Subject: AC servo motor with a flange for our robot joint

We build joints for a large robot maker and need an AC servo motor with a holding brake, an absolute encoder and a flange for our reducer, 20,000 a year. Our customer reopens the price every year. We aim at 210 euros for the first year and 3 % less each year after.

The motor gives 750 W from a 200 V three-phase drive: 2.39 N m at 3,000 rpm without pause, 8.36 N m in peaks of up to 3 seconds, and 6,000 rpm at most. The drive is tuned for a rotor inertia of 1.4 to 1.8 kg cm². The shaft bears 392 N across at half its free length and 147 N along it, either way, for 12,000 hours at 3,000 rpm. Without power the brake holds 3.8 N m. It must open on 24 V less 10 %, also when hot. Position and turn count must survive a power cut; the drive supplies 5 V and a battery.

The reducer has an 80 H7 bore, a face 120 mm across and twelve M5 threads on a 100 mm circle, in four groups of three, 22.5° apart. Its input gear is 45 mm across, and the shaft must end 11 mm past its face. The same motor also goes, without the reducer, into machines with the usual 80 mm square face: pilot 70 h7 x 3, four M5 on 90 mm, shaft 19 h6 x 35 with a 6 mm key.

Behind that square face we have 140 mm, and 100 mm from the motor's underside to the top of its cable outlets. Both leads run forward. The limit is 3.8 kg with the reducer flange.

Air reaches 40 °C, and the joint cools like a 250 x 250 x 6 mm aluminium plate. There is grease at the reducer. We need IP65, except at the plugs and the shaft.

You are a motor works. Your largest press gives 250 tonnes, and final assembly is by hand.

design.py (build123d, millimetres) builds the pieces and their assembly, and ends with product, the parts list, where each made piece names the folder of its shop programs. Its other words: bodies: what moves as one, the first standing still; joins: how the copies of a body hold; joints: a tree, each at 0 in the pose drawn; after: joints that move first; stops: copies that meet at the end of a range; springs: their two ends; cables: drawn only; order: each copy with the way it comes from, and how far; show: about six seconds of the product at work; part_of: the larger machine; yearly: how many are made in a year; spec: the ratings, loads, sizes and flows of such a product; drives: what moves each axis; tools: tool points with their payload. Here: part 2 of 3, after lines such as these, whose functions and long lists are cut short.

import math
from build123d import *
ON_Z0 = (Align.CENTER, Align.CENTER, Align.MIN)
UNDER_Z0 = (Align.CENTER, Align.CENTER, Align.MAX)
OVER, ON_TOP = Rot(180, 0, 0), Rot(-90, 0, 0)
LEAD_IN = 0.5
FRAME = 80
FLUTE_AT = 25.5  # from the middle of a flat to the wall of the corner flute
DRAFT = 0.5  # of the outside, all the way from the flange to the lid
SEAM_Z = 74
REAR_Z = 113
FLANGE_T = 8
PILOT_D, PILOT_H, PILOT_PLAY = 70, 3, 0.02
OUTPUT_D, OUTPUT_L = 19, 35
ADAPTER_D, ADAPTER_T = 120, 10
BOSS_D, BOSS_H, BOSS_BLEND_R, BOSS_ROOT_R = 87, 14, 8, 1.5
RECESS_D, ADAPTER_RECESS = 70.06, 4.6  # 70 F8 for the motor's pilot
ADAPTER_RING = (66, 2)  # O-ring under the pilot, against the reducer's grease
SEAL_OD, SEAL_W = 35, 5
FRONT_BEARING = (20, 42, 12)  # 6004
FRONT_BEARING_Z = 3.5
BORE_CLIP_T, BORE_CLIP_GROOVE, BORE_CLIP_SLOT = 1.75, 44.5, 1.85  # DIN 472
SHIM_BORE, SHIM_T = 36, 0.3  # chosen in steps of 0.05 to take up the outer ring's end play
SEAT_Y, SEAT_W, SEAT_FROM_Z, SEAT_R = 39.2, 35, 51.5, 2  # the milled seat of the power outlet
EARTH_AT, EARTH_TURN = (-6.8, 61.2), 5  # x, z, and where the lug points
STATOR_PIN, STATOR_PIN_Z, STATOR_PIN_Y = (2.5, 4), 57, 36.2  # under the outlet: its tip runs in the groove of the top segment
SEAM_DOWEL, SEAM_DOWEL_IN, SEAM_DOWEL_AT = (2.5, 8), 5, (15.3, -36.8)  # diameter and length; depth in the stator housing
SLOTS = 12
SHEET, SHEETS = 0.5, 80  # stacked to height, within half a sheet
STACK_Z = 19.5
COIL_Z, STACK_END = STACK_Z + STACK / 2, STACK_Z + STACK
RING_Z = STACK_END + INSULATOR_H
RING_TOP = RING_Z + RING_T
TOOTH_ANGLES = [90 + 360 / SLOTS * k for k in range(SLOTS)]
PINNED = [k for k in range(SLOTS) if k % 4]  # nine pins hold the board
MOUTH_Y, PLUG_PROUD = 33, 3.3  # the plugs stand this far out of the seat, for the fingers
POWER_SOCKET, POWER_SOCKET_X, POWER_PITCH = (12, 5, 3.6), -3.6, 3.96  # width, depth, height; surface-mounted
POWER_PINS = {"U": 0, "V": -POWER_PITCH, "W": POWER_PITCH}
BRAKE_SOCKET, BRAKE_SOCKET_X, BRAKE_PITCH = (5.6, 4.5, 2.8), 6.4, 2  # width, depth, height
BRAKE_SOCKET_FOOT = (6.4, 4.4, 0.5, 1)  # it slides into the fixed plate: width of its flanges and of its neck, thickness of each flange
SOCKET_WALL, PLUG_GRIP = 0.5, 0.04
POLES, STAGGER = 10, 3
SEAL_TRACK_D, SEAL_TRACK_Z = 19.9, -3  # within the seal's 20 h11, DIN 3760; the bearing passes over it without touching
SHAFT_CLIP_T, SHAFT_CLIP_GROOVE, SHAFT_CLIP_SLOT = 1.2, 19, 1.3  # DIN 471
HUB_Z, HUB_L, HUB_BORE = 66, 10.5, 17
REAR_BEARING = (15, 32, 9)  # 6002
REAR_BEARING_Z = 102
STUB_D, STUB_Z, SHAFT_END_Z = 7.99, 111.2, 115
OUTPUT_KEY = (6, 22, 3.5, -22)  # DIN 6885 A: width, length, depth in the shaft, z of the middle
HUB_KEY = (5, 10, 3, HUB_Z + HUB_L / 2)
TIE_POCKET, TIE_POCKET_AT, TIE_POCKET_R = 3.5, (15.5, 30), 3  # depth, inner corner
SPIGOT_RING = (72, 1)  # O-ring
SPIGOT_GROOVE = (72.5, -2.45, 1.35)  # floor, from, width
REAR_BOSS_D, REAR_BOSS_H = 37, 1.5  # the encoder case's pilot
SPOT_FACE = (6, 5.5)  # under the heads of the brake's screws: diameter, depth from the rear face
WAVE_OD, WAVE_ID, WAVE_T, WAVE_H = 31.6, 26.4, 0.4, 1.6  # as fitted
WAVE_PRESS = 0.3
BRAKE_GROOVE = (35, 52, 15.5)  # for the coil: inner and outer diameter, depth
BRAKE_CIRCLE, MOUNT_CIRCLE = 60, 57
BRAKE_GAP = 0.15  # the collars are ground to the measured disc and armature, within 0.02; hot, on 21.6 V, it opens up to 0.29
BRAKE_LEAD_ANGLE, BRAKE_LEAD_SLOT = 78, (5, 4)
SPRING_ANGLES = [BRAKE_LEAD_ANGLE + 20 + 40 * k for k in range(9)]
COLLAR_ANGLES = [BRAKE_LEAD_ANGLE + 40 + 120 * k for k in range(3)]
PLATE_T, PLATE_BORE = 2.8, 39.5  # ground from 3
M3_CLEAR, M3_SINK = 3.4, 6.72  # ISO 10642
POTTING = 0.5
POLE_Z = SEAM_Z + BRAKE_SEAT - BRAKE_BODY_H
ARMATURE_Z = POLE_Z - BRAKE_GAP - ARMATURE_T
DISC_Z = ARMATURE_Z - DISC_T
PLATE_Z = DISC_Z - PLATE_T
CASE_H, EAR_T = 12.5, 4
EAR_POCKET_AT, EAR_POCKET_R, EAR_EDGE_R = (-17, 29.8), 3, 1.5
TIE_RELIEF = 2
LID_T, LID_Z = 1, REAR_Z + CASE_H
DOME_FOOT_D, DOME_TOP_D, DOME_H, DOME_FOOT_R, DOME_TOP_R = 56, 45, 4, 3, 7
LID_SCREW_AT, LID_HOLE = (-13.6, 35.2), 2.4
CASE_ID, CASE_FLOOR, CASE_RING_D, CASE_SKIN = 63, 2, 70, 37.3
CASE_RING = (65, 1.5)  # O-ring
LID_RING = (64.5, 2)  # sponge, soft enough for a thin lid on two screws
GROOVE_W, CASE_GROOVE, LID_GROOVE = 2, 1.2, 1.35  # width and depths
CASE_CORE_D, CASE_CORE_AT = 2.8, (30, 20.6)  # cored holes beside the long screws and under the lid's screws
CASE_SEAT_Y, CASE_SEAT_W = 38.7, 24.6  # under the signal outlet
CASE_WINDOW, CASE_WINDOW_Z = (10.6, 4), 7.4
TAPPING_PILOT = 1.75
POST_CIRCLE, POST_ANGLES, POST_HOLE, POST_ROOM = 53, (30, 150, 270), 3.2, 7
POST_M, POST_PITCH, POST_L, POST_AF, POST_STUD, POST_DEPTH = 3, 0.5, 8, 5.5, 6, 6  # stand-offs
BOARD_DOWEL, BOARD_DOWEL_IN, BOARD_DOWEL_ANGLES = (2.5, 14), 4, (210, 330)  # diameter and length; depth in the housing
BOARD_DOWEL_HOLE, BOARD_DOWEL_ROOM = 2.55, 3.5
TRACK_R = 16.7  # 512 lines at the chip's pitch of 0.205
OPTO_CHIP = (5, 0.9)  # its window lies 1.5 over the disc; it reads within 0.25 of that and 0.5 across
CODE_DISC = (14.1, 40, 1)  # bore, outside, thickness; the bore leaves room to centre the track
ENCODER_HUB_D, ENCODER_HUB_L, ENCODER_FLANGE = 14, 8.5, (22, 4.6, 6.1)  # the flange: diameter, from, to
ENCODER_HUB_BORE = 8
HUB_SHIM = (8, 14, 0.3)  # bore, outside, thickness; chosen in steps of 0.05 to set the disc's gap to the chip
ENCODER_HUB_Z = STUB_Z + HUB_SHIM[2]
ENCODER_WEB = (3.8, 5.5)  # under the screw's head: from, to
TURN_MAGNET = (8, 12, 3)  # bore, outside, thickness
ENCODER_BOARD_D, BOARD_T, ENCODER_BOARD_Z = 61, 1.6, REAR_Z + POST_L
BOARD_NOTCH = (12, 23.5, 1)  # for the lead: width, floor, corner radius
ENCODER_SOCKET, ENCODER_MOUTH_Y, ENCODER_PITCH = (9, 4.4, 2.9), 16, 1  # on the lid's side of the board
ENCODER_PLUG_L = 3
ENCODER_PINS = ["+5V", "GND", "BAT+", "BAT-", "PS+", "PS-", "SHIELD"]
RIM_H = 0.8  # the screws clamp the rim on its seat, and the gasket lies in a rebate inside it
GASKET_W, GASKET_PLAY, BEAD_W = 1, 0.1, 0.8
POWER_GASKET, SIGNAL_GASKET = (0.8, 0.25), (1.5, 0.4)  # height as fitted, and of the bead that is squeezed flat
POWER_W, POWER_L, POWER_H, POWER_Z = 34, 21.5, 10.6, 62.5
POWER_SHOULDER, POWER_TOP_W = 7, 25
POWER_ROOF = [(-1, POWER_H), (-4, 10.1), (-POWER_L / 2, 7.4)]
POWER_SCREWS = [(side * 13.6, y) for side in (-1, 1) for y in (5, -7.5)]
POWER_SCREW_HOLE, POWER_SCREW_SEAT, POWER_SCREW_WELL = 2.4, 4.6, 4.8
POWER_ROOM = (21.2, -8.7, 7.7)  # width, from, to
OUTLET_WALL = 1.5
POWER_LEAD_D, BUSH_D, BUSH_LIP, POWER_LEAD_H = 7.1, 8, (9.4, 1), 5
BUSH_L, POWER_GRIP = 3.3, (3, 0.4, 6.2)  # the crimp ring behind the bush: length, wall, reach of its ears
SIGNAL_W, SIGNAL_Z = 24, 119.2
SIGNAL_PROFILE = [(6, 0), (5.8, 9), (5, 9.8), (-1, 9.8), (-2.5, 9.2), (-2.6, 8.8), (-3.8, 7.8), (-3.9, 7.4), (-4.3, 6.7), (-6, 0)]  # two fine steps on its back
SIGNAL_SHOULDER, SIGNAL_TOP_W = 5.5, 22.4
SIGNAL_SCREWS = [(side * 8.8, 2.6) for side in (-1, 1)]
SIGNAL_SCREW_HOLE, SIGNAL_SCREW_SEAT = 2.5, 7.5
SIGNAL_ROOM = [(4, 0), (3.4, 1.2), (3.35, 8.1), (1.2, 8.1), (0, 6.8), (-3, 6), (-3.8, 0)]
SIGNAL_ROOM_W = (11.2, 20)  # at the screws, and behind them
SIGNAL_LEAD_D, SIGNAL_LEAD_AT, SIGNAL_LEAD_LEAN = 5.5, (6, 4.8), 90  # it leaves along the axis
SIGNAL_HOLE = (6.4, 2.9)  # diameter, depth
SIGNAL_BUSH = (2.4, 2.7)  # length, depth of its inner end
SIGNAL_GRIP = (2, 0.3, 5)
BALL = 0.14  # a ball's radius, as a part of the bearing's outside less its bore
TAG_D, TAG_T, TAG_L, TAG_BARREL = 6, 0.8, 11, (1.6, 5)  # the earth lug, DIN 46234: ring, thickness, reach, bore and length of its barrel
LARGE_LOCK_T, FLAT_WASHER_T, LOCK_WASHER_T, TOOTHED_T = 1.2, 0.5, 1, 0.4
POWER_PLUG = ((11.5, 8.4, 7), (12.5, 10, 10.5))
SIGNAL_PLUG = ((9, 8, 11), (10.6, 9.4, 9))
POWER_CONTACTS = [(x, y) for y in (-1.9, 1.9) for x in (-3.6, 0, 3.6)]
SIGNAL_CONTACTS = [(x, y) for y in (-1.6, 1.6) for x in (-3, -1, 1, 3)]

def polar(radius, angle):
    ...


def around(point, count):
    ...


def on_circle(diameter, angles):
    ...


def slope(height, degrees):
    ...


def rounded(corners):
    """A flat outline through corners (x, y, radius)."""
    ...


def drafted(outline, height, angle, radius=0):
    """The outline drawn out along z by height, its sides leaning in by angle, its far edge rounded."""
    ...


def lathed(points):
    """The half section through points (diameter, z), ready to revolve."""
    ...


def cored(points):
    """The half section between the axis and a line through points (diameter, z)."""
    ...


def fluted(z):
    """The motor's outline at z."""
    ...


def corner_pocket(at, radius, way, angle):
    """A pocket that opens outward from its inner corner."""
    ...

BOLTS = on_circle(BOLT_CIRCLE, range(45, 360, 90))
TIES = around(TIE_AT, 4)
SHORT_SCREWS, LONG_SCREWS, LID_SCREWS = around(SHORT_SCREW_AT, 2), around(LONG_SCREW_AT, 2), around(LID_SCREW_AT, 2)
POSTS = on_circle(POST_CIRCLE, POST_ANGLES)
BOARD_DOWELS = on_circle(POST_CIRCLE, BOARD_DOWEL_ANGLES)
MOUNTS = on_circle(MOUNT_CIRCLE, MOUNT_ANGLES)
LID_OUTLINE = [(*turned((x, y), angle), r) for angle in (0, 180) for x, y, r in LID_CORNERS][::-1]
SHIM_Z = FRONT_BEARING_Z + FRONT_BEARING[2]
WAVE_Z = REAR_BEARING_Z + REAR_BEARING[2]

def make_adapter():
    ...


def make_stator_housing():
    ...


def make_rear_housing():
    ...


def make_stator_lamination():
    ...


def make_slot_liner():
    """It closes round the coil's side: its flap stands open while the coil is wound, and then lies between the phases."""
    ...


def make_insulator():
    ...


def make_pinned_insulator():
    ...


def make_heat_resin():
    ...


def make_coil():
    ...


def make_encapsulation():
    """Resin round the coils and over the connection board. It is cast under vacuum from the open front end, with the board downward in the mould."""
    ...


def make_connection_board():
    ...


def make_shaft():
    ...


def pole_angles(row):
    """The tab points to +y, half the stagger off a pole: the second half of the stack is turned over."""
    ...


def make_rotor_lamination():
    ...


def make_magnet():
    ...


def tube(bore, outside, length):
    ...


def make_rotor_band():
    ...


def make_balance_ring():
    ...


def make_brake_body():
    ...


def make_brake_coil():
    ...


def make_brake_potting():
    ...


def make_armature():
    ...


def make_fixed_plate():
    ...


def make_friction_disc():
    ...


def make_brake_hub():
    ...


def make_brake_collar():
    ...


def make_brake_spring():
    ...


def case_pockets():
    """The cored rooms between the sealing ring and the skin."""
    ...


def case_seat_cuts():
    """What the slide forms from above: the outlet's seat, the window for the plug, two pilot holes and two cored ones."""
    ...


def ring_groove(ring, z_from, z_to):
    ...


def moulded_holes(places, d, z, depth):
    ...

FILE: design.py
def case_front_cuts():
    """What is hollowed from the motor's side: reliefs for the tie bolts, cored rooms, the pilot, a ring's groove and the through holes."""
    pilot = REAR_BOSS_D + 0.15
    with BuildPart(mode=Mode.PRIVATE) as cuts:
        revolve(cored([(pilot + 0.6, 0), (pilot, 0.3), (pilot - 0.03, CASE_FLOOR)]), Axis.Z)
        revolve(ring_groove(CASE_RING, 0, CASE_GROOVE), Axis.Z)
        for angle in range(0, 360, 90):
            add(drafted(corner_pocket(TIE_POCKET_AT, TIE_POCKET_R, 1, angle), TIE_RELIEF, 1))
        for pocket in case_pockets().faces():
            add(drafted(pocket, CASE_H - CASE_FLOOR, 0.7))
        for places, d, depth in ((POSTS, POST_ROOM, CASE_FLOOR), (BOARD_DOWELS, BOARD_DOWEL_ROOM, CASE_FLOOR),
                                 (SHORT_SCREWS, 3.5, EAR_T), (LONG_SCREWS, 3.6, CASE_H),
                                 (around(CASE_CORE_AT, 2), CASE_CORE_D, CASE_H - 3.5), (LID_SCREWS, CASE_CORE_D, EAR_T + 0.5)):
            add(moulded_holes(places, d, 0, depth))
    return cuts.part


def make_encoder_case():
    with BuildPart() as case:
        add(drafted(fluted(REAR_Z), CASE_H, DRAFT))
        for angle in (0, 180):
            add(drafted(Pos(0, 0, CASE_H) * corner_pocket(EAR_POCKET_AT, EAR_POCKET_R, -1, angle), EAR_T - CASE_H, 1), mode=Mode.SUBTRACT)
        rims = [xy for corner in ((EAR_POCKET_AT[0], FRAME / 2), (-FLUTE_AT, EAR_POCKET_AT[1])) for xy in around(corner, 2)]
        fillet([case.edges().sort_by(lambda e: (e.center() - Vector(*xy, (EAR_T + CASE_H) / 2)).length)[0] for xy in rims], EAR_EDGE_R)
        revolve(cored([(CASE_ID - 1.4, CASE_FLOOR), (CASE_ID - 0.3, CASE_FLOOR + 0.55), (CASE_ID, CASE_H)]), Axis.Z, mode=Mode.SUBTRACT)
        revolve(ring_groove(LID_RING, CASE_H - LID_GROOVE, CASE_H), Axis.Z, mode=Mode.SUBTRACT)
        add(moulded_holes(LID_SCREWS, TAPPING_PILOT, CASE_H, -6.5), mode=Mode.SUBTRACT)
        add([case_front_cuts(), case_seat_cuts()], mode=Mode.SUBTRACT)
    return case.part


def dome_line(lift, rim):
    """(r, z, radius) along the lid from its middle out to rim, lift above its inner face."""
    lean = math.atan2(DOME_H, (DOME_FOOT_D - DOME_TOP_D) / 2)
    back = (LID_T - lift) * math.tan(lean / 2)
    return [(0, DOME_H + lift, 0), (DOME_TOP_D / 2 - back, DOME_H + lift, DOME_TOP_R - LID_T + lift),
            (DOME_FOOT_D / 2 - back, lift, DOME_FOOT_R + LID_T - lift), (rim, lift, 0)]


def make_lid():
    with BuildPart() as lid:
        revolve(Plane.XZ * rounded(dome_line(LID_T, FRAME) + dome_line(0, FRAME)[::-1]), Axis.Z)
        extrude(rounded(LID_OUTLINE), DOME_H + LID_T + 1, dir=(0, 0, 1), mode=Mode.INTERSECT)
        with Locations(*LID_SCREWS):
            Hole(LID_HOLE / 2)
    return lid.part


def encoder_hub_outside():
    flange, start, end = ENCODER_FLANGE
    d, c = ENCODER_HUB_D, 0.3
    return [(d - 2 * c, 0), (d, c), (d, start), (flange, start), (flange, end), (d, end), (d, ENCODER_HUB_L - c), (d - 2 * c, ENCODER_HUB_L)]


def encoder_hub_inside():
    bore, seat, (start, end) = ENCODER_HUB_BORE, TURN_MAGNET[1] + 0.05, ENCODER_WEB
    return [(seat, ENCODER_HUB_L), (seat, end), (4.5, end), (4.5, start), (bore, start), (bore, 0.3), (bore + 0.6, 0)]


def make_encoder_hub():
    with BuildPart() as hub:
        revolve(lathed(encoder_hub_outside() + encoder_hub_inside()), Axis.Z)
    return hub.part


def make_code_disc():
    return tube(*CODE_DISC)


def make_turn_magnet():
    return tube(*TURN_MAGNET)


def make_opto_chip():
    with BuildPart() as chip:
        Box(OPTO_CHIP[0], OPTO_CHIP[0], OPTO_CHIP[1], align=UNDER_Z0)
    return chip.part


def encoder_board_outline():
    width, floor, radius = BOARD_NOTCH
    with BuildSketch(mode=Mode.PRIVATE) as outline:
        Circle(ENCODER_BOARD_D / 2)
        with Locations((0, floor)):
            RectangleRounded(width, width, radius, align=(Align.CENTER, Align.MIN), mode=Mode.SUBTRACT)
    return outline.sketch


def make_encoder_board():
    with BuildPart() as board:
        extrude(encoder_board_outline(), BOARD_T)
        with Locations(*POSTS):
            Hole(POST_HOLE / 2)
        with Locations(*BOARD_DOWELS):
            Hole(BOARD_DOWEL_HOLE / 2)
    return board.part


# ---------------------------------------------------------------- Outlets, sockets and plugs
OUTLET_FOOT = Plane.XY.offset(-RIM_H)


def prism(plane, points, half):
    with BuildPart(mode=Mode.PRIVATE) as body:
        with BuildSketch(plane):
            Polygon(*points, align=None)
        extrude(amount=half, both=True)
    return body.part


def gable(width, shoulder, top_width, height):
    """An outlet's outline seen from the flange."""
    side = [(width / 2, 0), (width / 2 - slope(shoulder, 1), shoulder), (top_width / 2, height)]
    return side + [(-x, z) for x, z in side[::-1]]


def power_window():
    width, start, end = POWER_ROOM
    return rounded([(side * width / 2, y, 1.5) for side, y in ((-1, start), (1, start), (1, end), (-1, end))])


def rebate(window, depth):
    with BuildPart(mode=Mode.PRIVATE) as room:
        with BuildSketch(OUTLET_FOOT):
            offset(window, GASKET_W + GASKET_PLAY)
        extrude(amount=depth)
    return room.part


def power_rooms():
    """What the core forms: the room for the wires, the gasket's rebate, a pocket between the screws on each side, and the screws' holes."""
    roof = [(y, z - OUTLET_WALL) for y, z in POWER_ROOF]
    with BuildPart(mode=Mode.PRIVATE) as rooms:
        extrude(power_window(), POWER_H, taper=1)
        add(prism(Plane.YZ, [(-POWER_L / 2, 0), (POWER_L / 2, 0), (POWER_L / 2, POWER_H - OUTLET_WALL), *roof], POWER_W), mode=Mode.INTERSECT)
        add(rebate(power_window(), POWER_GASKET[0]))
        with BuildSketch(OUTLET_FOOT):
            with Locations(*[(x, (POWER_SCREWS[0][1] + POWER_SCREWS[1][1]) / 2) for x, _ in POWER_SCREWS[::2]]):
                RectangleRounded(2.6, 5, 0.8)
        extrude(amount=RIM_H + POWER_SHOULDER - 0.5, taper=1)
        add(moulded_holes(POWER_SCREWS, POWER_SCREW_HOLE, -RIM_H, RIM_H + POWER_SCREW_SEAT))
    return rooms.part


POWER_HOLE = Location((0, POWER_L / 2, POWER_LEAD_H), (-90, 0, 0))


def make_power_outlet():
    end, lean = POWER_L / 2, slope(POWER_H, 1)
    with BuildPart() as outlet:
        add(prism(Plane.XZ, gable(POWER_W, POWER_SHOULDER, POWER_TOP_W, POWER_H), POWER_L))
        add(prism(Plane.YZ, [(-end, 0), (end, 0), (end - lean, POWER_H), *POWER_ROOF[:2], (lean - end, POWER_ROOF[2][1])], POWER_W), mode=Mode.INTERSECT)
        fillet([e for e in outlet.edges() if e.bounding_box().min.Z < 0.01 < e.bounding_box().max.Z], 0.6)
        extrude(outlet.faces().sort_by(Axis.Z)[0], RIM_H)
        with Locations(*[(x, y, POWER_SCREW_SEAT) for x, y in POWER_SCREWS]):
            Cone(POWER_SCREW_WELL / 2, POWER_SCREW_WELL / 2 + lean, POWER_H, align=ON_Z0, mode=Mode.SUBTRACT)
        with BuildSketch(Plane.XY.offset(POWER_SHOULDER)):  # the wells run out through the chamfers
            with Locations(*[(x + math.copysign(3, x), y) for x, y in POWER_SCREWS]):
                Rectangle(6, POWER_SCREW_WELL + 0.2)
        extrude(amount=POWER_H, taper=-1, mode=Mode.SUBTRACT)
        add(power_rooms(), mode=Mode.SUBTRACT)
        with Locations(POWER_HOLE):
            Hole(BUSH_D / 2, BUSH_L + 0.25)
    return outlet.part


def gasket(window, height, bead):
    """A moulded frame with a bead round its window."""
    with BuildPart() as frame:
        with BuildSketch():
            offset(window, GASKET_W)
            add(window, mode=Mode.SUBTRACT)
        extrude(amount=height)
        with BuildSketch(Plane.XY.offset(height)):
            offset(window, (GASKET_W + BEAD_W) / 2)
            offset(window, (GASKET_W - BEAD_W) / 2, mode=Mode.SUBTRACT)
        extrude(amount=bead, taper=30)
    return frame.part


def make_power_gasket():
    return gasket(power_window(), *POWER_GASKET)


def make_power_bush():
    lip, t = BUSH_LIP
    with BuildPart() as bush:
        revolve(lathed([(POWER_LEAD_D, -BUSH_L), (BUSH_D + 0.2, -BUSH_L), (BUSH_D + 0.2, 0), (lip, 0), (lip, t), (POWER_LEAD_D, t)]), Axis.Z)
    return bush.part


def crimp_ring(bore, length, wall, reach):
    """Pinched to two ears on a lead's jacket: a pull on the lead draws them against the outlet's wall."""
    with BuildPart() as ring:
        with BuildSketch():
            Circle(bore / 2 + wall)
            SlotOverall(2 * reach, 3 * wall)
            Circle(bore / 2, mode=Mode.SUBTRACT)
        extrude(amount=-length)
    return ring.part


def signal_window(front=SIGNAL_ROOM[0][0], back=SIGNAL_ROOM[-1][0]):
    """Wider behind the screws."""
    narrow, wide = (w / 2 for w in SIGNAL_ROOM_W)
    half = [(wide, back, 0.5), (wide, -0.4, 0.5), (narrow, -0.4, 1.5), (narrow, front, 0.5)]
    return rounded(half + [(-x, y, r) for x, y, r in half[::-1]])


def signal_room():
    """What the core forms: the room for the wires, the gasket's rebate and the screws' holes."""
    with BuildPart(mode=Mode.PRIVATE) as room:
        add(drafted(signal_window(SIGNAL_PROFILE[0][0], SIGNAL_PROFILE[-1][0]), 9, 1))
        add(prism(Plane.YZ, SIGNAL_ROOM, SIGNAL_W), mode=Mode.INTERSECT)
        add(rebate(signal_window(), SIGNAL_GASKET[0]))
        add(moulded_holes(SIGNAL_SCREWS, SIGNAL_SCREW_HOLE, -RIM_H, RIM_H + SIGNAL_SCREW_SEAT))
    return room.part


SIGNAL_EXIT = Location((0, *SIGNAL_LEAD_AT), (-SIGNAL_LEAD_LEAN, 0, 0))


def signal_outlet_form():
    high = SIGNAL_PROFILE[2][1]
    with BuildPart(mode=Mode.PRIVATE) as outlet:
        add(prism(Plane.YZ, SIGNAL_PROFILE, SIGNAL_W))
        add(prism(Plane.XZ, gable(SIGNAL_W, SIGNAL_SHOULDER, SIGNAL_TOP_W, high), SIGNAL_W), mode=Mode.INTERSECT)
        extrude(outlet.faces().sort_by(Axis.Z)[0], RIM_H)
        with BuildSketch(Plane.XY.offset(SIGNAL_SCREW_SEAT)):  # each screw stands in an open corner
            with Locations(*[(x + math.copysign(3, x), y + 3) for x, y in SIGNAL_SCREWS]):
                RectangleRounded(6 + POWER_SCREW_WELL, 6 + POWER_SCREW_WELL, POWER_SCREW_WELL / 2)
        extrude(amount=3, mode=Mode.SUBTRACT)
        add(signal_room(), mode=Mode.SUBTRACT)
    return outlet.part


def make_signal_outlet():
    d, depth = SIGNAL_HOLE
    with BuildPart() as outlet:
        add(signal_outlet_form())
        with Locations(SIGNAL_EXIT):
            add(revolve(cored([(d, depth), (d, -depth), (0.1, -depth - 0.3 * d)]), Axis.Z, mode=Mode.PRIVATE), mode=Mode.SUBTRACT)  # with the drill's point
    return outlet.part


def make_signal_bush():
    return tube(SIGNAL_LEAD_D, SIGNAL_HOLE[0] + 0.2, SIGNAL_BUSH[0])


def make_signal_gasket():
    return gasket(signal_window(), *SIGNAL_GASKET)


def keyed(width, height):
    """The outline of a small plug, with the cut corner that lets it in one way only."""
    x, y = width / 2, height / 2
    return rounded([(-x, -y, 0), (x, -y, 0), (x, y - 0.7, 0), (x - 0.7, y, 0), (-x, y, 0)])


def socket(width, depth, height):
    """Its mouth lies at z = 0 and faces +z."""
    with BuildPart() as housing:
        Box(width, height, depth, align=UNDER_Z0)
        extrude(keyed(width - 2 * SOCKET_WALL, height - 2 * SOCKET_WALL), 1 - depth, mode=Mode.SUBTRACT)
    return housing.part


def plug(width, depth, height, grip):
    with BuildPart() as housing:
        extrude(keyed(width - 2 * SOCKET_WALL + PLUG_GRIP, height - 2 * SOCKET_WALL + PLUG_GRIP), 1 - depth)
        Box(width - SOCKET_WALL, height - SOCKET_WALL, grip, align=ON_Z0)
    return housing.part


def make_power_socket():
    return socket(*POWER_SOCKET)


BOARD_PLUG_L = SEAT_Y + PLUG_PROUD - MOUTH_Y


def make_power_board_plug():
    return plug(*POWER_SOCKET, BOARD_PLUG_L)


def make_brake_socket():
    """Its foot is grooved for the fixed plate; the coil's leads leave through it."""
    (_, depth, height), (wide, neck, front, back) = BRAKE_SOCKET, BRAKE_SOCKET_FOOT
    levels = [(wide, front, 0), (neck + PLUG_GRIP, PLATE_T, 1.5), (wide, back, 0)]
    with BuildPart() as housing:
        add(socket(*BRAKE_SOCKET))
        start = height / 2
        for width, thick, radius in levels:
            with BuildSketch(Plane.XZ.offset(start)):
                add(rounded([(-width / 2, -depth, radius), (width / 2, -depth, radius), (width / 2, 0, 0), (-width / 2, 0, 0)]))
            extrude(amount=thick)
            start += thick
    return housing.part


def make_brake_plug():
    return plug(*BRAKE_SOCKET, BOARD_PLUG_L)


def make_encoder_socket():
    return socket(*ENCODER_SOCKET)


def make_encoder_board_plug():
    return plug(*ENCODER_SOCKET, ENCODER_PLUG_L)


def lead_plug(sizes, contacts, way):
    """A hooded plug with pin contacts: the wires enter at z = 0, the mouth faces +z."""
    tail, hood = sizes
    mouth = tail[2] + hood[2]
    with BuildPart() as housing:
        Box(*tail, align=ON_Z0)
        with Locations((0, 0, tail[2])):
            Box(*hood, align=ON_Z0)
        fillet(housing.edges().filter_by(Axis.Z), 0.4)
        with Locations((0, 0, mouth)):
            Box(hood[0] - 1.6, hood[1] - 1.6, hood[2] - 1, align=UNDER_Z0, mode=Mode.SUBTRACT)
        with Locations((hood[0] / 4, hood[1] / 2 - 1, mouth)):
            Box(1, 1, hood[2] - 1, align=UNDER_Z0)  # the key
        with Locations(*contacts):
            Box(way, way, 3, align=ON_Z0, mode=Mode.SUBTRACT)
        with Locations(*[(x, y, tail[2] + 1) for x, y in contacts]):
            Box(way / 2.5, 0.5, hood[2] / 2, align=ON_Z0)
    return housing.part


def make_power_plug():
    return lead_plug(POWER_PLUG, POWER_CONTACTS, 2.6)


def make_signal_plug():
    return lead_plug(SIGNAL_PLUG, SIGNAL_CONTACTS, 1.4)


# ---------------------------------------------------------------- Standard parts
def shank(d, length):
    return [(0, -length), (0.76 * d, -length), (d, 0.12 * d - length), (d, 0)]


def cap_screw(d, length):
    """ISO 4762."""
    head, key = {3: (5.5, 2.5), 4: (7, 3), 5: (8.5, 4)}[d]
    with BuildPart() as screw:
        revolve(lathed([*shank(d, length), (head, 0), (head, 0.9 * d), (0.9 * head, d), (0, d)]), Axis.Z)
        with BuildSketch(Plane.XY.offset(d)):
            RegularPolygon(key / 2, 6, major_radius=False)
        extrude(amount=-0.55 * d, mode=Mode.SUBTRACT)
    return screw.part


def cross_screw(stem, head, high):
    with BuildPart() as screw:
        revolve(Plane.XZ * rounded([*[(d / 2, z, 0) for d, z in stem], (head / 2, 0, 0), (head / 2, high, 0.55 * high), (0, high, 0)]), Axis.Z)
        with BuildSketch(Plane.XY.offset(high)):
            Rectangle(0.55 * head, 0.14 * head)
            Rectangle(0.14 * head, 0.55 * head)
        extrude(amount=-0.6 * high, mode=Mode.SUBTRACT)
    return screw.part


def pan_screw(d, length):
    """ISO 7045."""
    return cross_screw(shank(d, length), *{2: (4, 1.6), 3: (5.6, 2.4)}[d])


def tapping_screw(length):
    return cross_screw([(0, -length), (0.4, -length), (2.2, 1.76 - length), (2.2, 0)], 4.2, 1.83)


def make_plate_screw():
    """ISO 10642 M3 x 16."""
    with BuildPart() as screw:
        revolve(lathed([*shank(3, 16)[:3], (3, -1.86), (M3_SINK, 0), (0, 0)]), Axis.Z)
        with BuildSketch():
            RegularPolygon(1, 6, major_radius=False)
        extrude(amount=-1.3, mode=Mode.SUBTRACT)
    return screw.part


def make_hub_screw():
    """ISO 7380 M4 x 10."""
    with BuildPart() as screw:
        revolve(lathed([*shank(4, 10), (7.6, 0), (7.6, 0.33), (6.9, 0.9), (5.3, 1.75), (3.1, 2.2), (0, 2.2)]), Axis.Z)
        with BuildSketch(Plane.XY.offset(2.2)):
            RegularPolygon(1.25, 6, major_radius=False)
        extrude(amount=-1.3, mode=Mode.SUBTRACT)
    return screw.part


def spring_washer(bore, outside, thick):
    with BuildPart() as washer:
        add(tube(bore, outside, thick))
        with Locations(Location((outside / 2, 0, thick / 2), (30, 0, 0))):
            Box(outside / 2, 0.3, 4 * thick, mode=Mode.SUBTRACT)
    return washer.part


def make_earth_washer():
    with BuildPart() as washer:
        add(tube(3.2, 6, TOOTHED_T))
        with PolarLocations(6 / 2, 9):
            Box(1.4, 0.4, TOOTHED_T, align=ON_Z0, mode=Mode.SUBTRACT)
    return washer.part


def o_ring(bore, cord):
    with BuildPart() as ring:
        Torus((bore + cord) / 2, cord / 2)
    return ring.part


def inner_ring(bore, outside, width):
    with BuildPart() as ring:
        add(tube(bore, bore + 0.318 * (outside - bore), width))
        with Locations((0, 0, width / 2)):
            Torus((bore + outside) / 4, BALL * (outside - bore) + 0.02, mode=Mode.SUBTRACT)
    return ring.part


def outer_ring(bore, outside, width):
    """With the balls and both seals."""
    lip, race = (bore + part * (outside - bore) for part in (0.325, 0.68))
    with BuildPart() as ring:
        revolve(lathed([(lip, 0.3), (race, 0.3), (race, 0), (outside, 0), (outside, width), (race, width), (race, width - 0.3), (lip, width - 0.3)]), Axis.Z)
        with Locations((0, 0, width / 2)):
            Torus((bore + outside) / 4, BALL * (outside - bore))
    return ring.part


def make_oil_seal():
    """The air side lies on z = 0."""
    r, h, w = SEAL_TRACK_D / 2, (SEAL_OD - SEAL_TRACK_D) / 2, SEAL_W
    ring = [(0.93, 0), (1, 0.1), (1, 0.9), (0.93, 1), (0.76, 1), (0.72, 0.95), (0.72, 0.28)]
    lip = [(0.3, 0.28), (0.25, 0.42), (0.3, 0.56), (0.3, 0.76), (0.36, 0.8), (0.36, 0.88), (0.3, 0.95), (0.23, 0.95), (0, 0.72), (0.205, 0.28), (0.22, 0)]
    with BuildPart() as seal:
        with BuildSketch(Plane.XZ):
            Polygon(*[(r + a * h, b * w) for a, b in ring], *[(r + a * w, b * w) for a, b in lip], align=None)
            with Locations((r + 0.34 * w, 0.66 * w)):
                Circle(0.07 * w)  # the garter spring
            Polygon(*[(r + a * w, b * w) for a, b in [(0.25, 0.02), (0.25, 0.2), (0, 0.1), (0, 0.04)]], align=None)  # the dust lip
        revolve(axis=Axis.Z)
    return seal.part


def make_wave_washer():
    wave, turns = (WAVE_H + WAVE_PRESS - WAVE_T) / 2, [math.radians(10 * i) for i in range(36)]
    rims = [Edge.make_spline([(d / 2 * math.cos(a), d / 2 * math.sin(a), wave + wave * math.cos(3 * a)) for a in turns], periodic=True)
            for d in (WAVE_ID, WAVE_OD)]
    with BuildPart() as washer:
        extrude(Face.make_surface_from_curves(*rims), amount=WAVE_T, dir=(0, 0, 1))
    return washer.part


def make_bore_circlip():
    outer, lug, back, hole, gap = BORE_CLIP_GROOVE / 2, 5.9, 4.1, 2.5, 7.1
    reach, across = outer - lug + hole, gap / 2 + hole
    turn = math.asin(across / reach)
    with BuildPart() as ring:
        with BuildSketch() as flat:
            Circle(outer + back)
            with Locations((0, -0.2 * back)):
                Circle(outer - 0.8 * back, mode=Mode.SUBTRACT)
            with Locations(Rot(0, 0, math.degrees(turn)) * Pos(-gap / 4, -outer)):
                Rectangle(2 * hole + gap / 2, 2 * lug)
            mirror(about=Plane.YZ)
            Circle(outer, mode=Mode.INTERSECT)
            Rectangle(gap, 2 * outer, align=(Align.CENTER, Align.MAX), mode=Mode.SUBTRACT)
            fillet(flat.vertices(), 0.2 * back)
            with Locations(*[(side * across, -reach * math.cos(turn)) for side in (-1, 1)]):
                Circle(hole / 2, mode=Mode.SUBTRACT)
        extrude(amount=BORE_CLIP_T)
    return ring.part


def make_shaft_circlip():
    inner, lug, back, hole, gap = SHAFT_CLIP_GROOVE / 2, 4, 2.6, 2, 3.6
    across = (gap + lug) / 2
    with BuildPart() as ring:
        with BuildSketch() as flat:
            with Locations((0, 0.2 * back)):
                Circle(inner + 0.8 * back)
            with Locations((-across, -0.6 * inner), (across, -0.6 * inner)):
                Rectangle(lug, inner + lug, align=(Align.CENTER, Align.MAX))
            Circle(inner + lug, mode=Mode.INTERSECT)
            Circle(inner, mode=Mode.SUBTRACT)
            Rectangle(gap, inner + 2 * lug, align=(Align.CENTER, Align.MAX), mode=Mode.SUBTRACT)
            fillet(flat.vertices(), 0.15 * back)
            down = math.sqrt((inner + lug - hole) ** 2 - across**2)
            with Locations((-across, -down), (across, -down)):
                Circle(hole / 2, mode=Mode.SUBTRACT)
        extrude(amount=SHAFT_CLIP_T)
    return ring.part

def parallel_key(width, length):
    with BuildPart() as key:
        with BuildSketch():
            SlotOverall(length, width)
        extrude(amount=width)
        chamfer(key.faces().sort_by(Axis.Z)[0].edges() + key.faces().sort_by(Axis.Z)[-1].edges(), 0.3)
    return key.part


def dowel(d, length):
    """ISO 2338."""
    with BuildPart() as pin:
        Cylinder(d / 2, length, align=ON_Z0)
        chamfer(pin.edges().filter_by(GeomType.CIRCLE), d / 10)
    return pin.part


def make_board_post():
    """A hexagon stand-off with a stud below and a thread above."""
    with BuildPart() as standoff:
        Cylinder(0.59 * POST_AF, POST_L, align=ON_Z0)
        chamfer(standoff.edges().filter_by(GeomType.CIRCLE), 0.08 * POST_AF)  # turned ends, which cut the hexagon's corners
        with BuildSketch():
            RegularPolygon(POST_AF / 2, 6, major_radius=False, rotation=30)
        extrude(amount=POST_L, mode=Mode.INTERSECT)
        with Locations((0, 0, POST_L)):
            Cylinder(POST_M / 2, POST_DEPTH, align=UNDER_Z0, mode=Mode.SUBTRACT)  # female thread, at its major diameter
        Cylinder(POST_M / 2 - 0.65 * POST_PITCH, 1.5 * POST_PITCH, align=UNDER_Z0)  # undercut
        with Locations((0, 0, -1.5 * POST_PITCH)):
            Cylinder(POST_M / 2, POST_STUD - 1.5 * POST_PITCH, align=UNDER_Z0)  # stud
        chamfer(standoff.edges().group_by(Axis.Z)[0], 0.6 * POST_PITCH)
    return standoff.part


TAG_BARREL_D = TAG_BARREL[0] + 2 * TAG_T


def make_earth_tag():
    """A ring lug, crimped on the earth core."""
    bore, length = TAG_BARREL
    with BuildPart() as tag:
        with BuildSketch():
            Circle(TAG_D / 2)
            Rectangle(TAG_L - length + 1, bore + TAG_T, align=(Align.MIN, Align.CENTER))
            Circle(3.2 / 2, mode=Mode.SUBTRACT)
        extrude(amount=TAG_T)
        with Locations(Location((TAG_L - length, 0, TAG_BARREL_D / 2 + 0.05), (0, 90, 0))):
            Cylinder(TAG_BARREL_D / 2, length, align=ON_Z0)
            Cylinder(bore / 2, length, align=ON_Z0, mode=Mode.SUBTRACT)
    return tag.part


# ---------------------------------------------------------------- Places
REST_Z = -BOSS_H - LEAD_IN
TILT = math.atan2(ADAPTER_D / 2 - FRAME / 2 + slope(LID_Z, DRAFT), LID_Z - REST_Z)
REARWARD, UPWARD = Vector(math.cos(TILT), 0, -math.sin(TILT)), Vector(math.sin(TILT), 0, math.cos(TILT))
FORWARD = -REARWARD
MOTOR = Location(Plane((0, 0, ADAPTER_D / 2 * math.cos(TILT) + REST_Z * math.sin(TILT)), x_dir=(0, 1, 0), z_dir=REARWARD))


def at(z, xy=(0, 0), angle=0):
    return MOTOR * Location((*xy, z), (0, 0, angle))


def on_top(y, z, x=0):
    return MOTOR * Pos(x, y, z) * ON_TOP


def spot(place, x=0, y=0, z=0):
    return (place * Pos(x, y, z)).position


POWER_OUTLET = on_top(SEAT_Y + RIM_H, POWER_Z)
SIGNAL_OUTLET = on_top(CASE_SEAT_Y + RIM_H, SIGNAL_Z)
POWER_MOUTH = on_top(MOUTH_Y, RING_TOP + POWER_SOCKET[2] / 2, POWER_SOCKET_X)
BRAKE_MOUTH = on_top(MOUTH_Y, PLATE_Z - BRAKE_SOCKET_FOOT[2] - BRAKE_SOCKET[2] / 2, BRAKE_SOCKET_X)
ENCODER_MOUTH_Z = ENCODER_BOARD_Z + BOARD_T + ENCODER_SOCKET[2] / 2
ENCODER_MOUTH = on_top(ENCODER_MOUTH_Y, ENCODER_MOUTH_Z)
POWER_EXIT = POWER_OUTLET * POWER_HOLE
POWER_STOP, SIGNAL_STOP = POWER_EXIT * Pos(0, 0, -BUSH_L), SIGNAL_OUTLET * SIGNAL_EXIT * Pos(0, 0, -SIGNAL_BUSH[1])
EARTH = on_top(SEAT_Y, EARTH_AT[1], EARTH_AT[0]) * Rot(0, 0, EARTH_TURN)
POWER_END = Location((134.8, -139, 14), (72, 9, 55))
SIGNAL_END = Location((-46, -55.5, 18.25), (-132, 13, 133))
REAR_PLAIN = [k for k in range(SLOTS) if k not in PINNED]

if __name__ == "__main__":
    stator_lamination, rotor_lamination, magnet = make_stator_lamination(), make_rotor_lamination(), make_magnet()
    insulator, pinned_insulator, liner, resin, coil = make_insulator(), make_pinned_insulator(), make_slot_liner(), make_heat_resin(), make_coil()
    spring, collar, plate_screw, mount_screw = make_brake_spring(), make_brake_collar(), make_plate_screw(), cap_screw(3, 12)
    adapter_screw, adapter_washer = cap_screw(5, 20), spring_washer(5.1, 9.2, LARGE_LOCK_T)
    tie_bolt, tie_washer = cap_screw(4, 45), spring_washer(4.1, 7, LARGE_LOCK_T)
    short_screw, long_screw = pan_screw(3, 10), pan_screw(3, 20)
    flat_washer, lock_washer = tube(3.2, 7, FLAT_WASHER_T), spring_washer(3.1, 5.6, LOCK_WASHER_T)
    power_screw, signal_screw, small_screw = pan_screw(2, 8), tapping_screw(13), tapping_screw(6.5)
    board_post, board_dowel, board_screw = make_board_post(), dowel(*BOARD_DOWEL), pan_screw(3, 6)
    assembly = Compound(children=[
        at(0) * make_stator_housing(),  # Stator housing-1
        at(SEAM_Z) * make_rear_housing(),  # Rear housing-1
        at(SEAM_Z - SEAM_DOWEL_IN, SEAM_DOWEL_AT) * dowel(*SEAM_DOWEL),  # Seam dowel-1
        on_top(STATOR_PIN_Y, STATOR_PIN_Z) * dowel(*STATOR_PIN),  # Stator pin-1
        at(0) * make_adapter(),  # Adapter-1
        at(-(PILOT_H + ADAPTER_RECESS) / 2) * o_ring(*ADAPTER_RING),  # Adapter O-ring-1
        *[at(FLANGE_T, xy) * adapter_washer for xy in BOLTS],  # Adapter washer
        *[at(FLANGE_T + LARGE_LOCK_T, xy) * adapter_screw for xy in BOLTS],  # Adapter screw
        *[at(REAR_Z - TIE_POCKET, xy) * tie_washer for xy in TIES],  # Tie washer
        *[at(REAR_Z - TIE_POCKET + LARGE_LOCK_T, xy) * tie_bolt for xy in TIES],  # Tie bolt
        at(SEAM_Z + SPIGOT_GROOVE[1] + SPIGOT_GROOVE[2] / 2) * o_ring(*SPIGOT_RING),  # Housing O-ring-1
        at(SEAL_W - PILOT_H) * OVER * make_oil_seal(),  # Oil seal-1
        at(FRONT_BEARING_Z) * outer_ring(*FRONT_BEARING),  # Front bearing outer ring-1
        at(FRONT_BEARING_Z) * inner_ring(*FRONT_BEARING),  # Front bearing inner ring-1
        at(SHIM_Z) * tube(SHIM_BORE, FRONT_BEARING[1] - 0.1, SHIM_T),  # Bearing shim-1
        at(SHIM_Z + SHIM_T) * make_bore_circlip(),  # Bore circlip-1
        at(FRONT_BEARING_Z - SHAFT_CLIP_T) * make_shaft_circlip(),  # Shaft circlip-1
        at(REAR_BEARING_Z) * outer_ring(*REAR_BEARING),  # Rear bearing outer ring-1
        at(REAR_BEARING_Z) * inner_ring(*REAR_BEARING),  # Rear bearing inner ring-1
        at(WAVE_Z) * make_wave_washer(),  # Wave washer-1
        *[at(STACK_Z + SHEET * i, angle=a) * stator_lamination for a in TOOTH_ANGLES for i in range(SHEETS)],  # Stator lamination
        *[at(STACK_Z, angle=a) * OVER * insulator for a in TOOTH_ANGLES],  # Insulator
        *[at(STACK_END, angle=TOOTH_ANGLES[k]) * insulator for k in REAR_PLAIN],  # Insulator
        *[at(STACK_END, angle=TOOTH_ANGLES[k]) * pinned_insulator for k in PINNED],  # Pinned insulator
        *[at(z, angle=a) * way * resin for a in TOOTH_ANGLES for z, way in ((STACK_Z, OVER), (STACK_END, Pos()))],  # Heat resin
        *[at(COIL_Z, angle=a) * way * liner for a in TOOTH_ANGLES for way in (Pos(), OVER)],  # Slot liner
        *[at(COIL_Z, angle=a) * coil for a in TOOTH_ANGLES],  # Coil
        at(RING_Z) * make_connection_board(),  # Connection board-1
        at(0) * make_encapsulation(),  # Encapsulation-1
        POWER_MOUTH * make_power_socket(),  # Power socket-1
        BRAKE_MOUTH * make_brake_socket(),  # Brake socket-1
        at(0) * make_shaft(),  # Shaft-1
        on_top(OUTPUT_D / 2 - OUTPUT_KEY[2], OUTPUT_KEY[3]) * Rot(0, 0, 90) * parallel_key(*OUTPUT_KEY[:2]),  # Output key-1
        *[at(STACK_Z + SHEET * i) * rotor_lamination for i in range(SHEETS // 2)],  # Rotor lamination
        *[at(COIL_Z + SHEET * (i + 1), angle=180) * OVER * rotor_lamination for i in range(SHEETS // 2)],  # Rotor lamination
        *[at(z, angle=a) * magnet for row, z in enumerate((STACK_Z, COIL_Z)) for a in pole_angles(row)],  # Magnet
        at(STACK_Z) * make_rotor_band(),  # Rotor band-1
        at(STACK_END) * make_balance_ring(),  # Balance ring-1
        on_top(HUB_BORE / 2 - HUB_KEY[2], HUB_KEY[3]) * Rot(0, 0, 90) * parallel_key(*HUB_KEY[:2]),  # Hub key-1
        at(HUB_Z) * make_brake_hub(),  # Brake hub-1
        at(POLE_Z) * make_brake_body(),  # Brake body-1
        at(POLE_Z + 2 * POTTING) * make_brake_coil(),  # Brake coil-1
        at(POLE_Z) * make_brake_potting(),  # Brake potting-1
        *[at(POLE_Z - BRAKE_GAP, xy) * spring for xy in on_circle(BRAKE_CIRCLE, SPRING_ANGLES)],  # Brake spring
        *[at(DISC_Z, xy) * collar for xy in on_circle(BRAKE_CIRCLE, COLLAR_ANGLES)],  # Brake collar
        at(ARMATURE_Z) * make_armature(),  # Armature-1
        at(DISC_Z) * make_friction_disc(),  # Friction disc-1
        at(PLATE_Z) * make_fixed_plate(),  # Fixed plate-1
        *[at(PLATE_Z, xy) * OVER * plate_screw for xy in on_circle(BRAKE_CIRCLE, COLLAR_ANGLES)],  # Plate screw
        *[at(REAR_Z - SPOT_FACE[1], xy) * mount_screw for xy in MOUNTS],  # Brake screw
        BRAKE_MOUTH * make_brake_plug(),  # Brake plug-1
        at(REAR_Z) * make_encoder_case(),  # Encoder case-1
        at(REAR_Z + CASE_GROOVE / 2) * o_ring(*CASE_RING),  # Case O-ring-1
        *[at(REAR_Z + EAR_T, xy) * short_screw for xy in SHORT_SCREWS],  # Short case screw
        *[at(LID_Z, xy) * flat_washer for xy in LONG_SCREWS],  # Flat washer
        *[at(LID_Z + FLAT_WASHER_T, xy) * lock_washer for xy in LONG_SCREWS],  # Lock washer
        *[at(LID_Z + FLAT_WASHER_T + LOCK_WASHER_T, xy) * long_screw for xy in LONG_SCREWS],  # Long case screw
        *[at(REAR_Z, xy) * board_post for xy in POSTS],  # Board post
        *[at(REAR_Z - BOARD_DOWEL_IN, xy) * board_dowel for xy in BOARD_DOWELS],  # Board dowel
        at(STUB_Z) * tube(*HUB_SHIM),  # Hub shim-1
        at(ENCODER_HUB_Z) * make_encoder_hub(),  # Encoder hub-1
        at(ENCODER_HUB_Z + ENCODER_FLANGE[2]) * make_code_disc(),  # Code disc-1
        at(ENCODER_HUB_Z + ENCODER_WEB[1]) * make_turn_magnet(),  # Turn magnet-1
        at(ENCODER_HUB_Z + ENCODER_WEB[1]) * make_hub_screw(),  # Hub screw-1
        at(ENCODER_BOARD_Z) * make_encoder_board(),  # Encoder board-1
        at(ENCODER_BOARD_Z, (TRACK_R, 0)) * make_opto_chip(),  # Opto chip-1
        ENCODER_MOUTH * make_encoder_socket(),  # Encoder socket-1
        *[at(ENCODER_BOARD_Z + BOARD_T, xy) * board_screw for xy in POSTS],  # Board screw
        at(LID_Z - LID_GROOVE / 2) * o_ring(*LID_RING),  # Lid seal-1
        at(LID_Z) * make_lid(),  # Lid-1
        *[at(LID_Z + LID_T, xy) * small_screw for xy in LID_SCREWS],  # Lid screw
        EARTH * make_earth_tag(),  # Earth tag-1
        EARTH * Pos(0, 0, TAG_T) * make_earth_washer(),  # Earth washer-1
        EARTH * Pos(0, 0, TAG_T + TOOTHED_T) * pan_screw(3, 4),  # Earth screw-1
        POWER_MOUTH * make_power_board_plug(),  # Power board plug-1
        POWER_OUTLET * Pos(0, 0, -RIM_H) * make_power_gasket(),  # Power gasket-1
        POWER_OUTLET * make_power_outlet(),  # Power outlet-1
        POWER_EXIT * make_power_bush(),  # Power bush-1
        POWER_STOP * crimp_ring(POWER_LEAD_D, *POWER_GRIP),  # Power crimp ring-1
        *[POWER_OUTLET * Pos(x, y, POWER_SCREW_SEAT) * power_screw for x, y in POWER_SCREWS],  # Power outlet screw
        POWER_END * make_power_plug(),  # Power plug-1
        ENCODER_MOUTH * make_encoder_board_plug(),  # Encoder board plug-1
        SIGNAL_OUTLET * Pos(0, 0, -RIM_H) * make_signal_gasket(),  # Signal gasket-1
        SIGNAL_OUTLET * make_signal_outlet(),  # Signal outlet-1
        SIGNAL_STOP * make_signal_bush(),  # Signal bush-1
        SIGNAL_STOP * crimp_ring(SIGNAL_LEAD_D, *SIGNAL_GRIP),  # Signal crimp ring-1
        *[SIGNAL_OUTLET * Pos(x, y, SIGNAL_SCREW_SEAT) * signal_screw for x, y in SIGNAL_SCREWS],  # Signal outlet screw
        SIGNAL_END * make_signal_plug(),  # Signal plug-1
    ])


# ---------------------------------------------------------------- Product
def copies(name, count, first=1):
    return [f"{name}-{first + i}" for i in range(count)]


def made(material, finish, **more):
    return {"material": material, "finish": finish, **more}


def bought(name, material, finish, grams, **more):
    return {"bought": name, "material": material, "finish": finish, "grams": grams, **more}


def put(names, way=None, travel=20):
    step = {"put": [names] if isinstance(names, str) else names}
    return step | {"from": way, "travel": travel} if way else step


def formed(names, how):
    return put(names) | {"in_place": how}


def radial(angle):
    return spot(at(0, polar(1, angle))) - spot(at(0))


def cable(d, finish, points, start=None, end=None):
    """A lead on the frame through points; between them it heads from the one before to the one after."""
    points = [Vector(p) for p in points]
    ways = [(points[min(i + 1, len(points) - 1)] - points[max(i - 1, 0)]).normalized() for i in range(len(points))]
    ways[0], ways[-1] = start or ways[0], end or ways[-1]
    return {"d": d, "finish": finish, "through": [["frame", p, way] for p, way in zip(points, ways)]}


def heading(place):
    return spot(place, z=1) - spot(place)


def segment(k):
    return copies("Stator lamination", SHEETS, k * SHEETS + 1)


def rear_insulator(k):
    return f"Pinned insulator-{PINNED.index(k) + 1}" if k in PINNED else f"Insulator-{SLOTS + REAR_PLAIN.index(k) + 1}"


def segment_steps(k):
    sheets, angle = segment(k), TOOTH_ANGLES[k]
    return [put(sheets[0]), *[put(sheet, REARWARD, 2) for sheet in sheets[1:]],
            put(f"Insulator-{k + 1}", FORWARD, 5), put(rear_insulator(k), REARWARD, 5), formed(copies("Heat resin", 2, 2 * k + 1), "poured"),
            put(f"Slot liner-{2 * k + 1}", radial(angle + 90), 10), put(f"Slot liner-{2 * k + 2}", radial(angle - 90), 10), formed(f"Coil-{k + 1}", "wound")]


def segment_joins(k):
    sheets = segment(k)
    return [*[[a, b, "glue"] for a, b in zip(sheets[1:], sheets)],  # bonding varnish
            *[[name, "Encapsulation-1", "glue"] for name in (sheets[-1], f"Insulator-{k + 1}", rear_insulator(k), f"Coil-{k + 1}")],
            [f"Heat resin-{2 * k + 1}", sheets[0], "glue"], [f"Heat resin-{2 * k + 2}", sheets[-1], "glue"],
            *[[liner, f"Coil-{k + 1}", "glue"] for liner in copies("Slot liner", 2, 2 * k + 1)],  # by the potting resin
            [f"Coil-{k + 1}", "Connection board-1", "solder"]]


ROTOR_SHEETS, MAGNETS = copies("Rotor lamination", SHEETS), copies("Magnet", 2 * POLES)
SPRINGS = copies("Brake spring", len(SPRING_ANGLES))
FRONT_RINGS = ["Front bearing outer ring-1", "Front bearing inner ring-1"]
REAR_RINGS = ["Rear bearing outer ring-1", "Rear bearing inner ring-1"]
LOCKED = [("Hub screw", 1, "Shaft-1"), ("Plate screw", 3, "Brake body-1"), ("Brake screw", 3, "Brake body-1"), ("Board post", 3, "Rear housing-1"),
          ("Short case screw", 2, "Rear housing-1"), ("Power outlet screw", 4, "Stator housing-1")]  # the metal threads without a lock washer

POWER_LEAD = [(46.3, -6, 96), (41.3, -14, 97.5), (40.3, -23, 97.5), (42.3, -35, 95.5), (45.8, -48, 90.5), (51.8, -61.5, 84), (58.8, -73, 77),
              (66.8, -82.5, 69.5), (77.3, -91.5, 61), (90.3, -100, 51), (103.8, -108.5, 39.5), (116.3, -116, 30), (127.3, -122.5, 21)]
SIGNAL_LEAD = [(108.5, -0.3, 86), (99.9, -1.2, 89.2), (90.5, -3, 94.1), (81.1, -5.6, 98.6), (71.4, -9, 101.6), (59.6, -14, 104),
               (47.8, -19.5, 106.1), (36, -25.5, 108.4), (24.2, -31.5, 110.7), (13, -37, 112), (2, -42.5, 111), (-6.5, -47, 106), (-16, -52, 96.5), (-26, -54.5, 82.5),
               (-36.5, -56, 63.5), (-44.5, -57, 45), (-50, -58, 26)]
POWER_CORES = {"U": (1.5, "red", (-1.5, 1.3)), "V": (1.5, "white", (-2, -0.2)), "W": (1.5, "black", (0, 1.9)), "BRAKE+": (1.1, "yellow", (1.5, 1.3)),
               "BRAKE-": (1.1, "yellow", (2.2, 0.3)), "EARTH": (1.5, "green", (0.6, -0.2))}  # diameter, colour, place in the jacket
# The earth core lies in a loop, twice as long as the phases, so that it is the last to go: x, z, height over the seat
EARTH_LOOP = [(0.7, 64.4, 5.8), (2, 67.6, 6.6), (5.2, 69, 7), (8.4, 67.6, 6), (9.7, 64.5, 4.3), (8.4, 61.4, 2.4)]
SIGNAL_CORES = dict(zip(ENCODER_PINS, ("white", "black", "red", "pink", "light blue", "violet", "grey")))
SIGNAL_CORE_D = 0.7


def power_cables():
    inner = POWER_OUTLET * Pos(0, POWER_L / 2 - BUSH_L - POWER_GRIP[0], POWER_LEAD_H)
    far = Location(Plane(POWER_LEAD[-1], x_dir=(0.65, 1.1, 0), z_dir=Vector(POWER_LEAD[-1]) - Vector(POWER_LEAD[-2])))
    leads = [cable(POWER_LEAD_D, "black rubber", [spot(inner), spot(POWER_EXIT, z=1), *POWER_LEAD], FORWARD)]
    ends = {name: spot(POWER_MOUTH, x, 0, BOARD_PLUG_L) for name, x in POWER_PINS.items()}
    ends |= {name: spot(BRAKE_MOUTH, side * BRAKE_PITCH / 2, 0, BOARD_PLUG_L) for name, side in (("BRAKE+", -1), ("BRAKE-", 1))}
    for (name, (d, colour, (x, y))), contact in zip(POWER_CORES.items(), [POWER_CONTACTS[i] for i in (4, 0, 5, 1, 2, 3)]):
        if name == "EARTH":
            route = [*[spot(on_top(SEAT_Y + h, z, u)) for u, z, h in EARTH_LOOP], spot(EARTH, TAG_L, 0, TAG_BARREL_D / 2)]
            way = spot(EARTH) - spot(EARTH, 1)
        else:
            route, way = [ends[name]], -UPWARD
        leads.append(cable(d, f"{colour} plastic", [spot(inner, x, 0, y), *route], REARWARD, way))
        leads.append(cable(d, f"{colour} plastic", [spot(far, contact[0] / 2, contact[1] / 2), spot(POWER_END, *contact, 3)], heading(far), heading(POWER_END)))
    return leads


def signal_cables():
    mouth = SIGNAL_OUTLET * SIGNAL_EXIT
    inner = SIGNAL_STOP * Pos(0, 0, -SIGNAL_GRIP[0])
    far = Location(Plane(SIGNAL_LEAD[-1], z_dir=Vector(SIGNAL_LEAD[-1]) - Vector(SIGNAL_LEAD[-2])))
    leads = [cable(SIGNAL_LEAD_D, "black rubber", [spot(inner), spot(mouth, z=1), *SIGNAL_LEAD], heading(mouth))]
    for i, (colour, contact) in enumerate(zip(SIGNAL_CORES.values(), SIGNAL_CONTACTS)):
        x = ENCODER_PITCH * (i - 3)
        route = [spot(on_top(y, z, x)) for y, z in ((CASE_SEAT_Y - 1, REAR_Z + CASE_WINDOW_Z), (CASE_ID / 2, REAR_Z + CASE_WINDOW_Z),
                                                    (BOARD_NOTCH[1], ENCODER_MOUTH_Z))]
        leads.append(cable(SIGNAL_CORE_D, f"{colour} plastic", [spot(inner, 0.7 * (i - 3)), *route, spot(ENCODER_MOUTH, x, 0, ENCODER_PLUG_L)],
                           -heading(mouth), -UPWARD))
        leads.append(cable(SIGNAL_CORE_D, f"{colour} plastic", [spot(far, *polar(1.3, 360 / 7 * i)), spot(SIGNAL_END, *contact, 3)], heading(far),
                           heading(SIGNAL_END)))
    return leads


def brake_cables():
    """From the foot of the brake's socket through the armature's notch to the coil."""
    leads, lead = [], at(0, angle=BRAKE_LEAD_ANGLE)
    for side in (-1, 1):
        foot = spot(at(DISC_Z + BRAKE_SOCKET_FOOT[3], (BRAKE_SOCKET_X - side * BRAKE_PITCH / 2, MOUTH_Y - BRAKE_SOCKET[1] / 2)))
        points = [foot, spot(lead, BRAKE_CIRCLE / 2 + 1, side, POLE_Z - 2), spot(lead, BRAKE_GROOVE[1] / 2, side, POLE_Z + 2.8)]
        leads.append(cable(1, "yellow plastic", points, REARWARD, -radial(BRAKE_LEAD_ANGLE)))
    return leads


MADE = {
    "Adapter": made("aluminium 6061-T6", "aluminium"),
    "Stator housing": made("aluminium A380", "aluminium"),
    "Rear housing": made("aluminium A380", "aluminium"),
    "Stator lamination": made("electrical steel M400-50A", "steel"),
    "Insulator": made("PBT-GF30 V0", "#e6dfc8 plastic"),
    "Pinned insulator": made("PBT-GF30 V0", "#e6dfc8 plastic", set=True),
    "Connection board": made("FR4", "#1d6b38 plastic"),
    "Shaft": made("steel C45", "bright steel"),
    "Rotor lamination": made("electrical steel M400-50A", "steel"),
    "Balance ring": made("sintered stainless steel", "stainless steel"),
    "Brake body": made("sintered steel", "steel"),  # a soft-magnetic iron grade
    "Brake spring": made("spring steel", "steel"),
    "Brake collar": made("free-cutting steel 11SMnPb30", "steel"),
    "Armature": made("steel DC01", "zinc steel"),
    "Friction disc": made("bakelite", "#4a3b2c plastic"),  # a moulded brake lining of phenolic resin, aramid and mineral fibre, friction 0.35 to 0.45
    "Fixed plate": made("steel DC01", "zinc steel"),
    "Brake hub": made("sintered steel", "steel"),
    "Encoder case": made("PBT-GF30", "black plastic"),
    "Lid": made("steel DC01", "black paint"),
    "Encoder hub": made("aluminium 6061-T6", "aluminium"),
    "Encoder board": made("FR4", "#1d6b38 plastic"),
    "Power outlet": made("PBT-GF30 V0", "black plastic"),
    "Power gasket": made("rubber NBR", "black rubber"),
    "Signal outlet": made("PBT-GF30", "black plastic"),
    "Signal gasket": made("rubber NBR", "black rubber"),
}
BOUGHT = {
    "Adapter screw": {"bought": "ISO4762 M5x20", "finish": "blackened steel"},
    "Adapter washer": bought("spring lock washer M5, DIN 127 B, 5.1 x 9.2 x 1.2", "spring steel", "blackened steel", 0.36),
    "Tie bolt": {"bought": "ISO4762 M4x45", "finish": "blackened steel"},
    "Tie washer": bought("spring lock washer M4, DIN 7980, square section, 4.1 x 7 x 1.2", "spring steel", "blackened steel", 0.19),
    "Seam dowel": {"bought": "ISO2338 2.5x8"},
    "Stator pin": {"bought": "ISO2338 2.5x4"},
    "Housing O-ring": {"bought": "ORING 72x1"},
    "Case O-ring": {"bought": "ORING 65x1.5"},
    "Adapter O-ring": {"bought": "ORING 66x2"},
    "Lid seal": bought("closed-cell silicone sponge ring 64.5 x 2", "foam", "grey rubber", 0.3),
    "Oil seal": bought("rotary shaft seal 20 x 35 x 5, type AS, FKM", "rubber FKM", "black rubber", 7),
    "Front bearing outer ring": {"bought": "BEARING 6004"},
    "Front bearing inner ring": {"bought": "BEARING 6004"},
    "Rear bearing outer ring": {"bought": "BEARING 6002"},
    "Rear bearing inner ring": {"bought": "BEARING 6002"},
    "Bearing shim": bought("shim ring 36 x 42 x 0.3 for a bearing's outer ring, from a set in steps of 0.05", "spring steel", "bright steel", 0.85),
    "Bore circlip": bought("bore circlip DIN 472 42 x 1.75, groove 44.5 x 1.85", "spring steel", "blackened spring steel", 5.4, flexible=True),
    "Shaft circlip": bought("shaft circlip DIN 471 20 x 1.2, groove 19 x 1.3", "spring steel", "blackened spring steel", 1.3, flexible=True),
    "Wave washer": bought("wave spring washer for a 32 bore, 31.6 x 26.4 x 0.4, 2.5 high, 50 N at 1.6", "spring steel", "bright steel", 0.74, flexible=True),
    "Output key": bought("parallel key DIN6885 A 6 x 6 x 22, steel C45", "steel C45", "bright steel", 5.8),
    "Hub key": bought("parallel key DIN6885 A 5 x 5 x 10, steel C45", "steel C45", "bright steel", 1.75),
    # Wire, film, tape and resins are bought; the maker winds, folds and pours them on machines of its own
    "Coil": bought("enamelled copper wire 0.7 mm, class F, wound to a coil of 50 turns", "copper", "copper", 19.1),
    "Slot liner": bought("PEN film 0.2 mm, class F, cut and folded to a slot liner", "resin", "white plastic", 0.26),
    "Heat resin": bought("heat-conducting epoxy resin", "resin", "grey plastic", 0.05),
    "Encapsulation": bought("mineral-filled epoxy potting resin, class F", "resin", "#8c8778 plastic", 28),
    "Magnet": bought("sintered NdFeB magnet N42SH, crowned, 12.2 x 3.7 x 20", "neodymium magnet", "nickel", 5.4),
    "Rotor band": bought("epoxy glass-fibre banding tape 0.2 mm", "resin", "clear", 2.1),
    "Brake coil": bought("enamelled copper wire 0.26 mm, wound to a taped coil of 1300 turns, 24 V 10 W", "copper", "copper", 85),
    "Brake potting": bought("epoxy potting resin", "resin", "black plastic", 3.9),
    "Plate screw": {"bought": "ISO10642 M3x16"},
    "Brake screw": {"bought": "ISO4762 M3x12"},
    "Short case screw": {"bought": "ISO7045 M3x10", "finish": "blackened steel"},
    "Long case screw": {"bought": "ISO7045 M3x20", "finish": "blackened steel"},
    "Flat washer": {"bought": "ISO7089 M3"},
    "Lock washer": bought("spring lock washer M3, DIN 7980, square section, 3.1 x 5.6 x 1", "zinc steel", "zinc steel", 0.1),
    "Board post": bought("male-female hexagon standoff M3 x 8 + 6, 5.5 across flats, brass", "brass", "brass", 1.78, threads=[
        {"male": True, "d": POST_M, "pitch": POST_PITCH, "from": (0, 0, -1.5 * POST_PITCH), "to": (0, 0, -POST_STUD)},
        {"male": False, "d": POST_M, "pitch": POST_PITCH, "from": (0, 0, POST_L), "to": (0, 0, POST_L - POST_DEPTH)}]),
    "Board dowel": {"bought": "ISO2338 2.5x14"},
    "Opto chip": bought("reflective absolute encoder chip with its own blue emitter, iC-PZ205, optoQFN32 5 x 5", "resin", "black plastic", 0.06),
    "Code disc": bought("reflective code disc 40 x 14 x 1, chrome on glass, 512 lines and an absolute track", "glass", "chrome", 2.8),
    "Turn magnet": bought("ring magnet 12 x 8 x 3, magnetised across, neodymium", "neodymium magnet", "nickel", 1.4),
    "Hub shim": bought("shim ring 8 x 14 x 0.3, steel, DIN 988, from a set in steps of 0.05", "spring steel", "bright steel", 0.24),
    "Hub screw": {"bought": "ISO7380 M4x10"},
    "Board screw": {"bought": "ISO7045 M3x6"},
    "Lid screw": {"bought": "TAPPING 2.2x6.5", "finish": "blackened steel"},
    "Signal outlet screw": {"bought": "TAPPING 2.2x13", "finish": "blackened steel"},
    "Power outlet screw": {"bought": "ISO7045 M2x8", "finish": "blackened steel"},
    "Earth screw": {"bought": "ISO7045 M3x4"},
    "Earth washer": bought("toothed lock washer M3, DIN 6797 A, 3.2 x 6 x 0.4", "spring steel", "zinc steel", 0.05),
